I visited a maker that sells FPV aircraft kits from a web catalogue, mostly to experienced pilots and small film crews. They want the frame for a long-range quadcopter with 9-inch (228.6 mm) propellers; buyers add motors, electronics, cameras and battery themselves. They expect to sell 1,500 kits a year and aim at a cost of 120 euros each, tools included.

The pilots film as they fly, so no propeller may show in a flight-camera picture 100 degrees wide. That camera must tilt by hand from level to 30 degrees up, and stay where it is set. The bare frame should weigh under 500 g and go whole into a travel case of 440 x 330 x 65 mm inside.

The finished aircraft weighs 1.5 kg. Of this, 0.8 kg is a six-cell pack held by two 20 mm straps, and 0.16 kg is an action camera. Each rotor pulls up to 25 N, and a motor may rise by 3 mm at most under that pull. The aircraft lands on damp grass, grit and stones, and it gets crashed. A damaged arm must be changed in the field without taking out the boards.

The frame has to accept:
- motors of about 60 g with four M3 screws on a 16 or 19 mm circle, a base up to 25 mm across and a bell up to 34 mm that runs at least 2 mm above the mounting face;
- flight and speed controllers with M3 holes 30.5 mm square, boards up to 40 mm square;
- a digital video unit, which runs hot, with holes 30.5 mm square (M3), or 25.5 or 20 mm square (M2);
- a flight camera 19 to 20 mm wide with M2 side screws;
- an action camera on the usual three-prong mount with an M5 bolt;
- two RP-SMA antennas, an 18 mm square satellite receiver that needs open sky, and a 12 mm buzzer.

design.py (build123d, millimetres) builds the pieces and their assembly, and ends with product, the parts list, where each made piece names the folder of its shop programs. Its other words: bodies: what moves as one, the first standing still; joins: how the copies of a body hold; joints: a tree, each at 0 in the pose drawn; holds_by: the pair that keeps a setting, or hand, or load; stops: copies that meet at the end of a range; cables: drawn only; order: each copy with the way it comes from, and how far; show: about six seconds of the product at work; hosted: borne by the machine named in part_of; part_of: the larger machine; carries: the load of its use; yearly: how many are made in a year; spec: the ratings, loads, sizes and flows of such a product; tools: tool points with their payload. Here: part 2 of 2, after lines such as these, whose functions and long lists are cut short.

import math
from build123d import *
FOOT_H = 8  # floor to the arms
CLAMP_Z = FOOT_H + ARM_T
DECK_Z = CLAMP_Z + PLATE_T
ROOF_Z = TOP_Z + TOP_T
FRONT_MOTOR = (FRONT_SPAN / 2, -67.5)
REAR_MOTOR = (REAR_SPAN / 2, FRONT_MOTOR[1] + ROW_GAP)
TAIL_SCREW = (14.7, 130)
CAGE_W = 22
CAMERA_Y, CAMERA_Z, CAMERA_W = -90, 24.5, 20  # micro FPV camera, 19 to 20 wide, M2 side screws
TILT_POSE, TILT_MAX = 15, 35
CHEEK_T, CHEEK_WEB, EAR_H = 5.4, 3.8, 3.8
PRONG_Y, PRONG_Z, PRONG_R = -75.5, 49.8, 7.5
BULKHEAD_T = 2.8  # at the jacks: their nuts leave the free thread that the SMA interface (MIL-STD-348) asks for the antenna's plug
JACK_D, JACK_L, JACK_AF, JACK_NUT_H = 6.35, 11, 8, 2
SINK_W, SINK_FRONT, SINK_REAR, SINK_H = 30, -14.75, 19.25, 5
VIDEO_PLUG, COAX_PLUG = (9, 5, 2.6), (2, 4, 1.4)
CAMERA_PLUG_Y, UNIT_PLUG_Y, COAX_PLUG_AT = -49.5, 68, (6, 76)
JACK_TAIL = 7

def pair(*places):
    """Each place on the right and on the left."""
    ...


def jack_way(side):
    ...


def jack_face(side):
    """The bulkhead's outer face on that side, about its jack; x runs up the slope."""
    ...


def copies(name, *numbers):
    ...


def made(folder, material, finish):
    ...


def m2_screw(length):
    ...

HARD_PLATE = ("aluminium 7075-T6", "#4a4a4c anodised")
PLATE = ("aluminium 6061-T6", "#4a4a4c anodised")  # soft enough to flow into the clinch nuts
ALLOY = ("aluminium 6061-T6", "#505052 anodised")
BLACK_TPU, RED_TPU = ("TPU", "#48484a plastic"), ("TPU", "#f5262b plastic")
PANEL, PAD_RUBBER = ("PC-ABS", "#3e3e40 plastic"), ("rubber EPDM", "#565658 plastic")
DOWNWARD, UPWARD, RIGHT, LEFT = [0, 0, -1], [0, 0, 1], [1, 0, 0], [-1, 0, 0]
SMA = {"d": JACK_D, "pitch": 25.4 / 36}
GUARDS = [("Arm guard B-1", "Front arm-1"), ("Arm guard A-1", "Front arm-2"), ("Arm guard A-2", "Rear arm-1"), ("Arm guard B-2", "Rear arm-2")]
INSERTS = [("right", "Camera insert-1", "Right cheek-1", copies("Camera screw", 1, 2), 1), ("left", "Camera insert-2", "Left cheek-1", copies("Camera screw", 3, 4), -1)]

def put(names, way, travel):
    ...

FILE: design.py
def video_cable():
    start, end, z = CAMERA_PLUG_Y + VIDEO_PLUG[1] / 2, UNIT_PLUG_Y - VIDEO_PLUG[1] / 2, VIDEO_PLUG[2] / 2
    aft, ahead = [0, 1, 0], [0, -1, 0]
    way = [([0, start, DECK_Z + z], aft), ([0, -25, DECK_Z + 3], aft), ([-4, 45, DECK_Z + 4], aft), ([-11, 78, DECK_Z + 6], aft),
           ([0, 88, DECK_Z + 8], RIGHT), ([11, 78, DECK_Z + 9], ahead), ([12, 58, DECK_Z + 9], ahead), ([6, 49, DECK_Z + 7], [-0.7, 0, -0.7]),
           ([0, end, FOOT_H + SINK_H + z], aft)]
    return {"d": 2, "finish": "black rubber", "through": [["frame", at, heading] for at, heading in way]}


def pigtail(side):
    x, y = COAX_PLUG_AT
    jack = jack_face(side).origin - jack_way(side) * (BULKHEAD_T + JACK_TAIL)
    way = [([side * x, y + COAX_PLUG[1] / 2, FOOT_H + SINK_H + COAX_PLUG[2] / 2], [0, 1, 0]),
           ([side * 2, TAIL_SCREW[1], 20], [0, 1, 0.2]), (jack, jack_way(side))]
    return {"d": 1.1, "finish": "grey rubber", "through": [["frame", list(at), list(heading)] for at, heading in way]}


def fit_jack(number, side):
    way = jack_way(side)
    return [{"put": [f"Antenna jack-{number}"], "path": [list(-way * (JACK_L + 1)), [0, 0, -35]]},
            put(f"Jack washer-{number}", way, 15), put(f"Jack nut-{number}", way, 15)]


product = {
    "name": "9-inch long-range FPV quadcopter frame kit",
    "yearly": 1500,
    "part_of": "9-inch FPV quadcopter",
    "pieces": {
        "Bottom plate": made("bottom_plate", *PLATE),
        "Clamp plate": made("clamp_plate", *PLATE),
        "Top plate": made("top_plate", *HARD_PLATE),
        "Front arm": made("front_arm", *HARD_PLATE),
        "Rear arm": made("rear_arm", *HARD_PLATE),
        "Arm guard A": made("arm_guard_a", *RED_TPU),
        "Arm guard B": made("arm_guard_b", *RED_TPU),
        "Standoff": made("standoff", *ALLOY),
        "Tail standoff": made("tail_standoff", *ALLOY),
        "Crossbar": made("crossbar", *ALLOY),
        "Right cheek": made("right_cheek", *ALLOY),
        "Left cheek": made("left_cheek", *ALLOY),
        "Heat sink": made("heat_sink", *ALLOY),
        "Camera insert": made("camera_insert", *BLACK_TPU),
        "Action camera base": made("camera_base", *BLACK_TPU),
        "Buzzer holder": made("buzzer_holder", *BLACK_TPU),
        "Antenna holder": made("antenna_holder", *BLACK_TPU),
        "Receiver tray": made("receiver_tray", *BLACK_TPU),
        "Right side panel": made("right_panel", *PANEL),
        "Left side panel": made("left_panel", *PANEL),
        "Battery pad": made("battery_pad", *PAD_RUBBER),
        "Press nut": {"bought": "CLINCH M3", "finish": "blackened steel"},
        "Prong nut": {"finish": "zinc steel", "bought": "ISO4035 M5"},
        "Base spacer": {"bought": "round spacer for M3, 4.5 x 3.2 x 2, stainless steel", "material": "stainless steel 303", "finish": "stainless steel"},
        "Plate screw": {"finish": "zinc steel", "bought": "ISO7380 M3x8, thread lock patch"},
        "Base screw": {"finish": "zinc steel", "bought": "ISO7380 M3x10, thread lock patch"},
        "Arm screw": {"finish": "zinc steel", "bought": "ISO7380 M3x12, thread lock patch"},
        "Root screw": {"finish": "zinc steel", "bought": "ISO7380 M3x18, thread lock patch"},
        "Stack screw": {"finish": "zinc steel", "bought": "ISO7380 M3x30, thread lock patch"},
        "Camera screw": {**m2_screw(4), "hosted": True},  # they go into the builder's camera
        "Cheek screw": m2_screw(8),
        "Crossbar screw": m2_screw(10),
        "Sink screw": m2_screw(6),
        "Holder screw": {"bought": "TAPPING 2x8"},
        "Tray screw": {"bought": "TAPPING 2x10"},
        "Antenna jack": {"bought": "RP-SMA bulkhead jack of a 50 ohm U.FL pigtail", "material": "brass C360", "finish": "gold",
                         "threads": [{"male": True, **SMA, "from": [0, 0, 0], "to": [0, 0, JACK_L]}]},
        "Jack washer": {"bought": "SMA toothed lock washer 1/4", "material": "phosphor bronze", "finish": "gold"},
        "Jack nut": {"bought": "SMA nut 1/4-36", "material": "brass C360", "finish": "gold",
                     "threads": [{"male": False, **SMA, "from": [0, 0, 0], "to": [0, 0, JACK_NUT_H]}]},
        "Video plug": {"bought": "micro-coax plug of a 215 mm digital video cable", "material": "PBT-GF30", "finish": "black plastic"},
        "Coax plug": {"bought": "U.FL plug of a 50 ohm pigtail", "material": "brass C260", "finish": "gold"},
    },
    "bodies": {"frame": ["Bottom plate-1"], **{f"{side} trunnion": [insert, *screws] for side, insert, _, screws, _ in INSERTS}},
    "joins": [
        *[[f"Press nut-{n}", "Clamp plate-1", "press"] for n in range(1, 9)],
        *[[guard, arm, "press"] for guard, arm in GUARDS],  # the builder's motor screws clamp them as well
        *[[screw, insert, "press"] for _, insert, _, screws, _ in INSERTS for screw in screws],  # captive in the TPU
        *[[piece, "Action camera base-1", "press"] for piece in copies("Base spacer", 1, 2, 3, 4) + ["Prong nut-1"]],
        ["Battery pad-1", "Top plate-1", "glue"],  # self-adhesive
    ],
    # The rotor axes and the action camera's axis are bores: the kit has no piece that turns on them.
    # The flight camera's tilt is one axis; without the builder's camera between them, each insert is a hinge of its own
    "joints": [{"name": f"camera tilt {side}", "type": "hinge", "on": "frame", "moves": f"{side} trunnion",
                "at": [way * (CAGE_W + CHEEK_WEB) / 2, CAMERA_Y, CAMERA_Z], "axis": LEFT,
                "range": [-TILT_POSE, TILT_MAX - TILT_POSE], "holds_by": [insert, cheek]} for side, insert, cheek, _, way in INSERTS],
    "stops": [{"joint": f"camera tilt {side}", "at": end, "between": [insert, cheek]}
              for side, insert, cheek, _, _ in INSERTS for end in (-TILT_POSE, TILT_MAX - TILT_POSE)],
    # The kit has no supply, motor or board. Its leads are the video cable, which brings the camera its feed and takes its
    # signal to the video unit's bay, and two 5.8 GHz pigtails from that bay to the antenna jacks.
    "cables": [video_cable(), pigtail(1), pigtail(-1)],
    "order": [
        {"group": "right cheek", "steps": [{"put": ["Right cheek-1"]}, put("Camera insert-1", LEFT, 10), put(copies("Camera screw", 1, 2), RIGHT, 12)]},
        {"group": "left cheek", "steps": [{"put": ["Left cheek-1"]}, put("Camera insert-2", RIGHT, 10), put(copies("Camera screw", 3, 4), LEFT, 12)]},
        {"group": "cage", "steps": [
            {"put": ["@right cheek"]}, put(copies("Crossbar", 1, 2), LEFT, 15), put(copies("Crossbar screw", 1, 2), RIGHT, 18),
            put("@left cheek", LEFT, 15), put(copies("Crossbar screw", 3, 4), LEFT, 18)]},
        {"group": "deck", "steps": [
            {"put": ["Clamp plate-1"]}, put(copies("Press nut", *range(1, 9)), UPWARD, 8),
            put("Buzzer holder-1", UPWARD, 12), put(copies("Holder screw", 1, 2), DOWNWARD, 12),
            put("@cage", UPWARD, 30), put(copies("Cheek screw", 1, 2), DOWNWARD, 20)]},
        {"group": "tail", "steps": [
            {"put": ["Antenna holder-1"]},
            *fit_jack(1, 1), *fit_jack(2, -1), put("Receiver tray-1", DOWNWARD, 24),
            put(copies("Tray screw", 1, 2), RIGHT, 14), put(copies("Tray screw", 3, 4), LEFT, 14)]},
        {"group": "mount", "steps": [
            {"put": ["Action camera base-1"]}, put(copies("Base spacer", 1, 2, 3, 4), DOWNWARD, 6), put("Prong nut-1", RIGHT, 8)]},
        {"put": ["Bottom plate-1"]},
        put("Heat sink-1", UPWARD, 15), put(copies("Sink screw", 1, 2, 3, 4), DOWNWARD, 10),
        *[put(arm, UPWARD, 20) for _, arm in GUARDS],
        put("@deck", UPWARD, 30),
        put(copies("Arm screw", 1, 2, 3, 4), DOWNWARD, 16), put(copies("Stack screw", 1, 2, 3, 4), DOWNWARD, 34),
        put(copies("Standoff", 1, 2, 3, 4), UPWARD, 25), put(copies("Root screw", 1, 2, 3, 4), DOWNWARD, 22),
        put(copies("Tail standoff", 1, 2), UPWARD, 32), put(copies("Plate screw", 1, 2), DOWNWARD, 12),
        put([guard for guard, _ in GUARDS], DOWNWARD, 14),
        put("@tail", UPWARD, 34), put(copies("Holder screw", 3, 4), DOWNWARD, 12),
        put(["Right side panel-1", "Left side panel-1"], UPWARD, 32),
        put(copies("Video plug", 1, 2) + copies("Coax plug", 1, 2), UPWARD, 30),
        put("Top plate-1", UPWARD, 15), put(copies("Plate screw", 3, 4, 5, 6), UPWARD, 14),
        put("@mount", UPWARD, 15), put(copies("Plate screw", 7, 8) + copies("Base screw", 1, 2), UPWARD, 26),
        put("Battery pad-1", UPWARD, 12),
    ],
    "show": [{"move": {f"camera tilt {side}": angle for side, *_ in INSERTS}, "seconds": 2} for angle in (-TILT_POSE, TILT_MAX - TILT_POSE, 0)],
    "tools": [{"on": "Action camera base-1", "at": [0, PRONG_Y, PRONG_Z], "payload_kg": 0.16}],
    "carries": [{"on": ["Battery pad-1"], "newtons": 8}],  # the pack, on the ground
    "spec": {
        "grams": 385.5,
        "size": [396, 298, 57.5],
        "mates": [["Bottom plate-1", "holes 30.5"], ["Bottom plate-1", "holes 25.5"], ["Bottom plate-1", "holes 20"],
                  ["Front arm-1", "PCD 19"], ["Rear arm-1", "PCD 19"]],
        "loads": [{"on": arm, "newtons": 25, "way": UPWARD, "at": [*motor, CLAMP_Z]}
                  for arm, motor in zip(copies("Front arm", 1, 2) + copies("Rear arm", 1, 2), pair(FRONT_MOTOR, REAR_MOTOR))]  # full thrust
        + [{"on": "Top plate-1", "newtons": 53, "way": DOWNWARD, "at": [0, 0, ROOF_Z]},  # the 0.8 kg pack and the action camera at that thrust, 6.7 g
           {"on": "Action camera base-1", "newtons": 11, "way": DOWNWARD, "at": [0, PRONG_Y, PRONG_Z]}],
    },
}
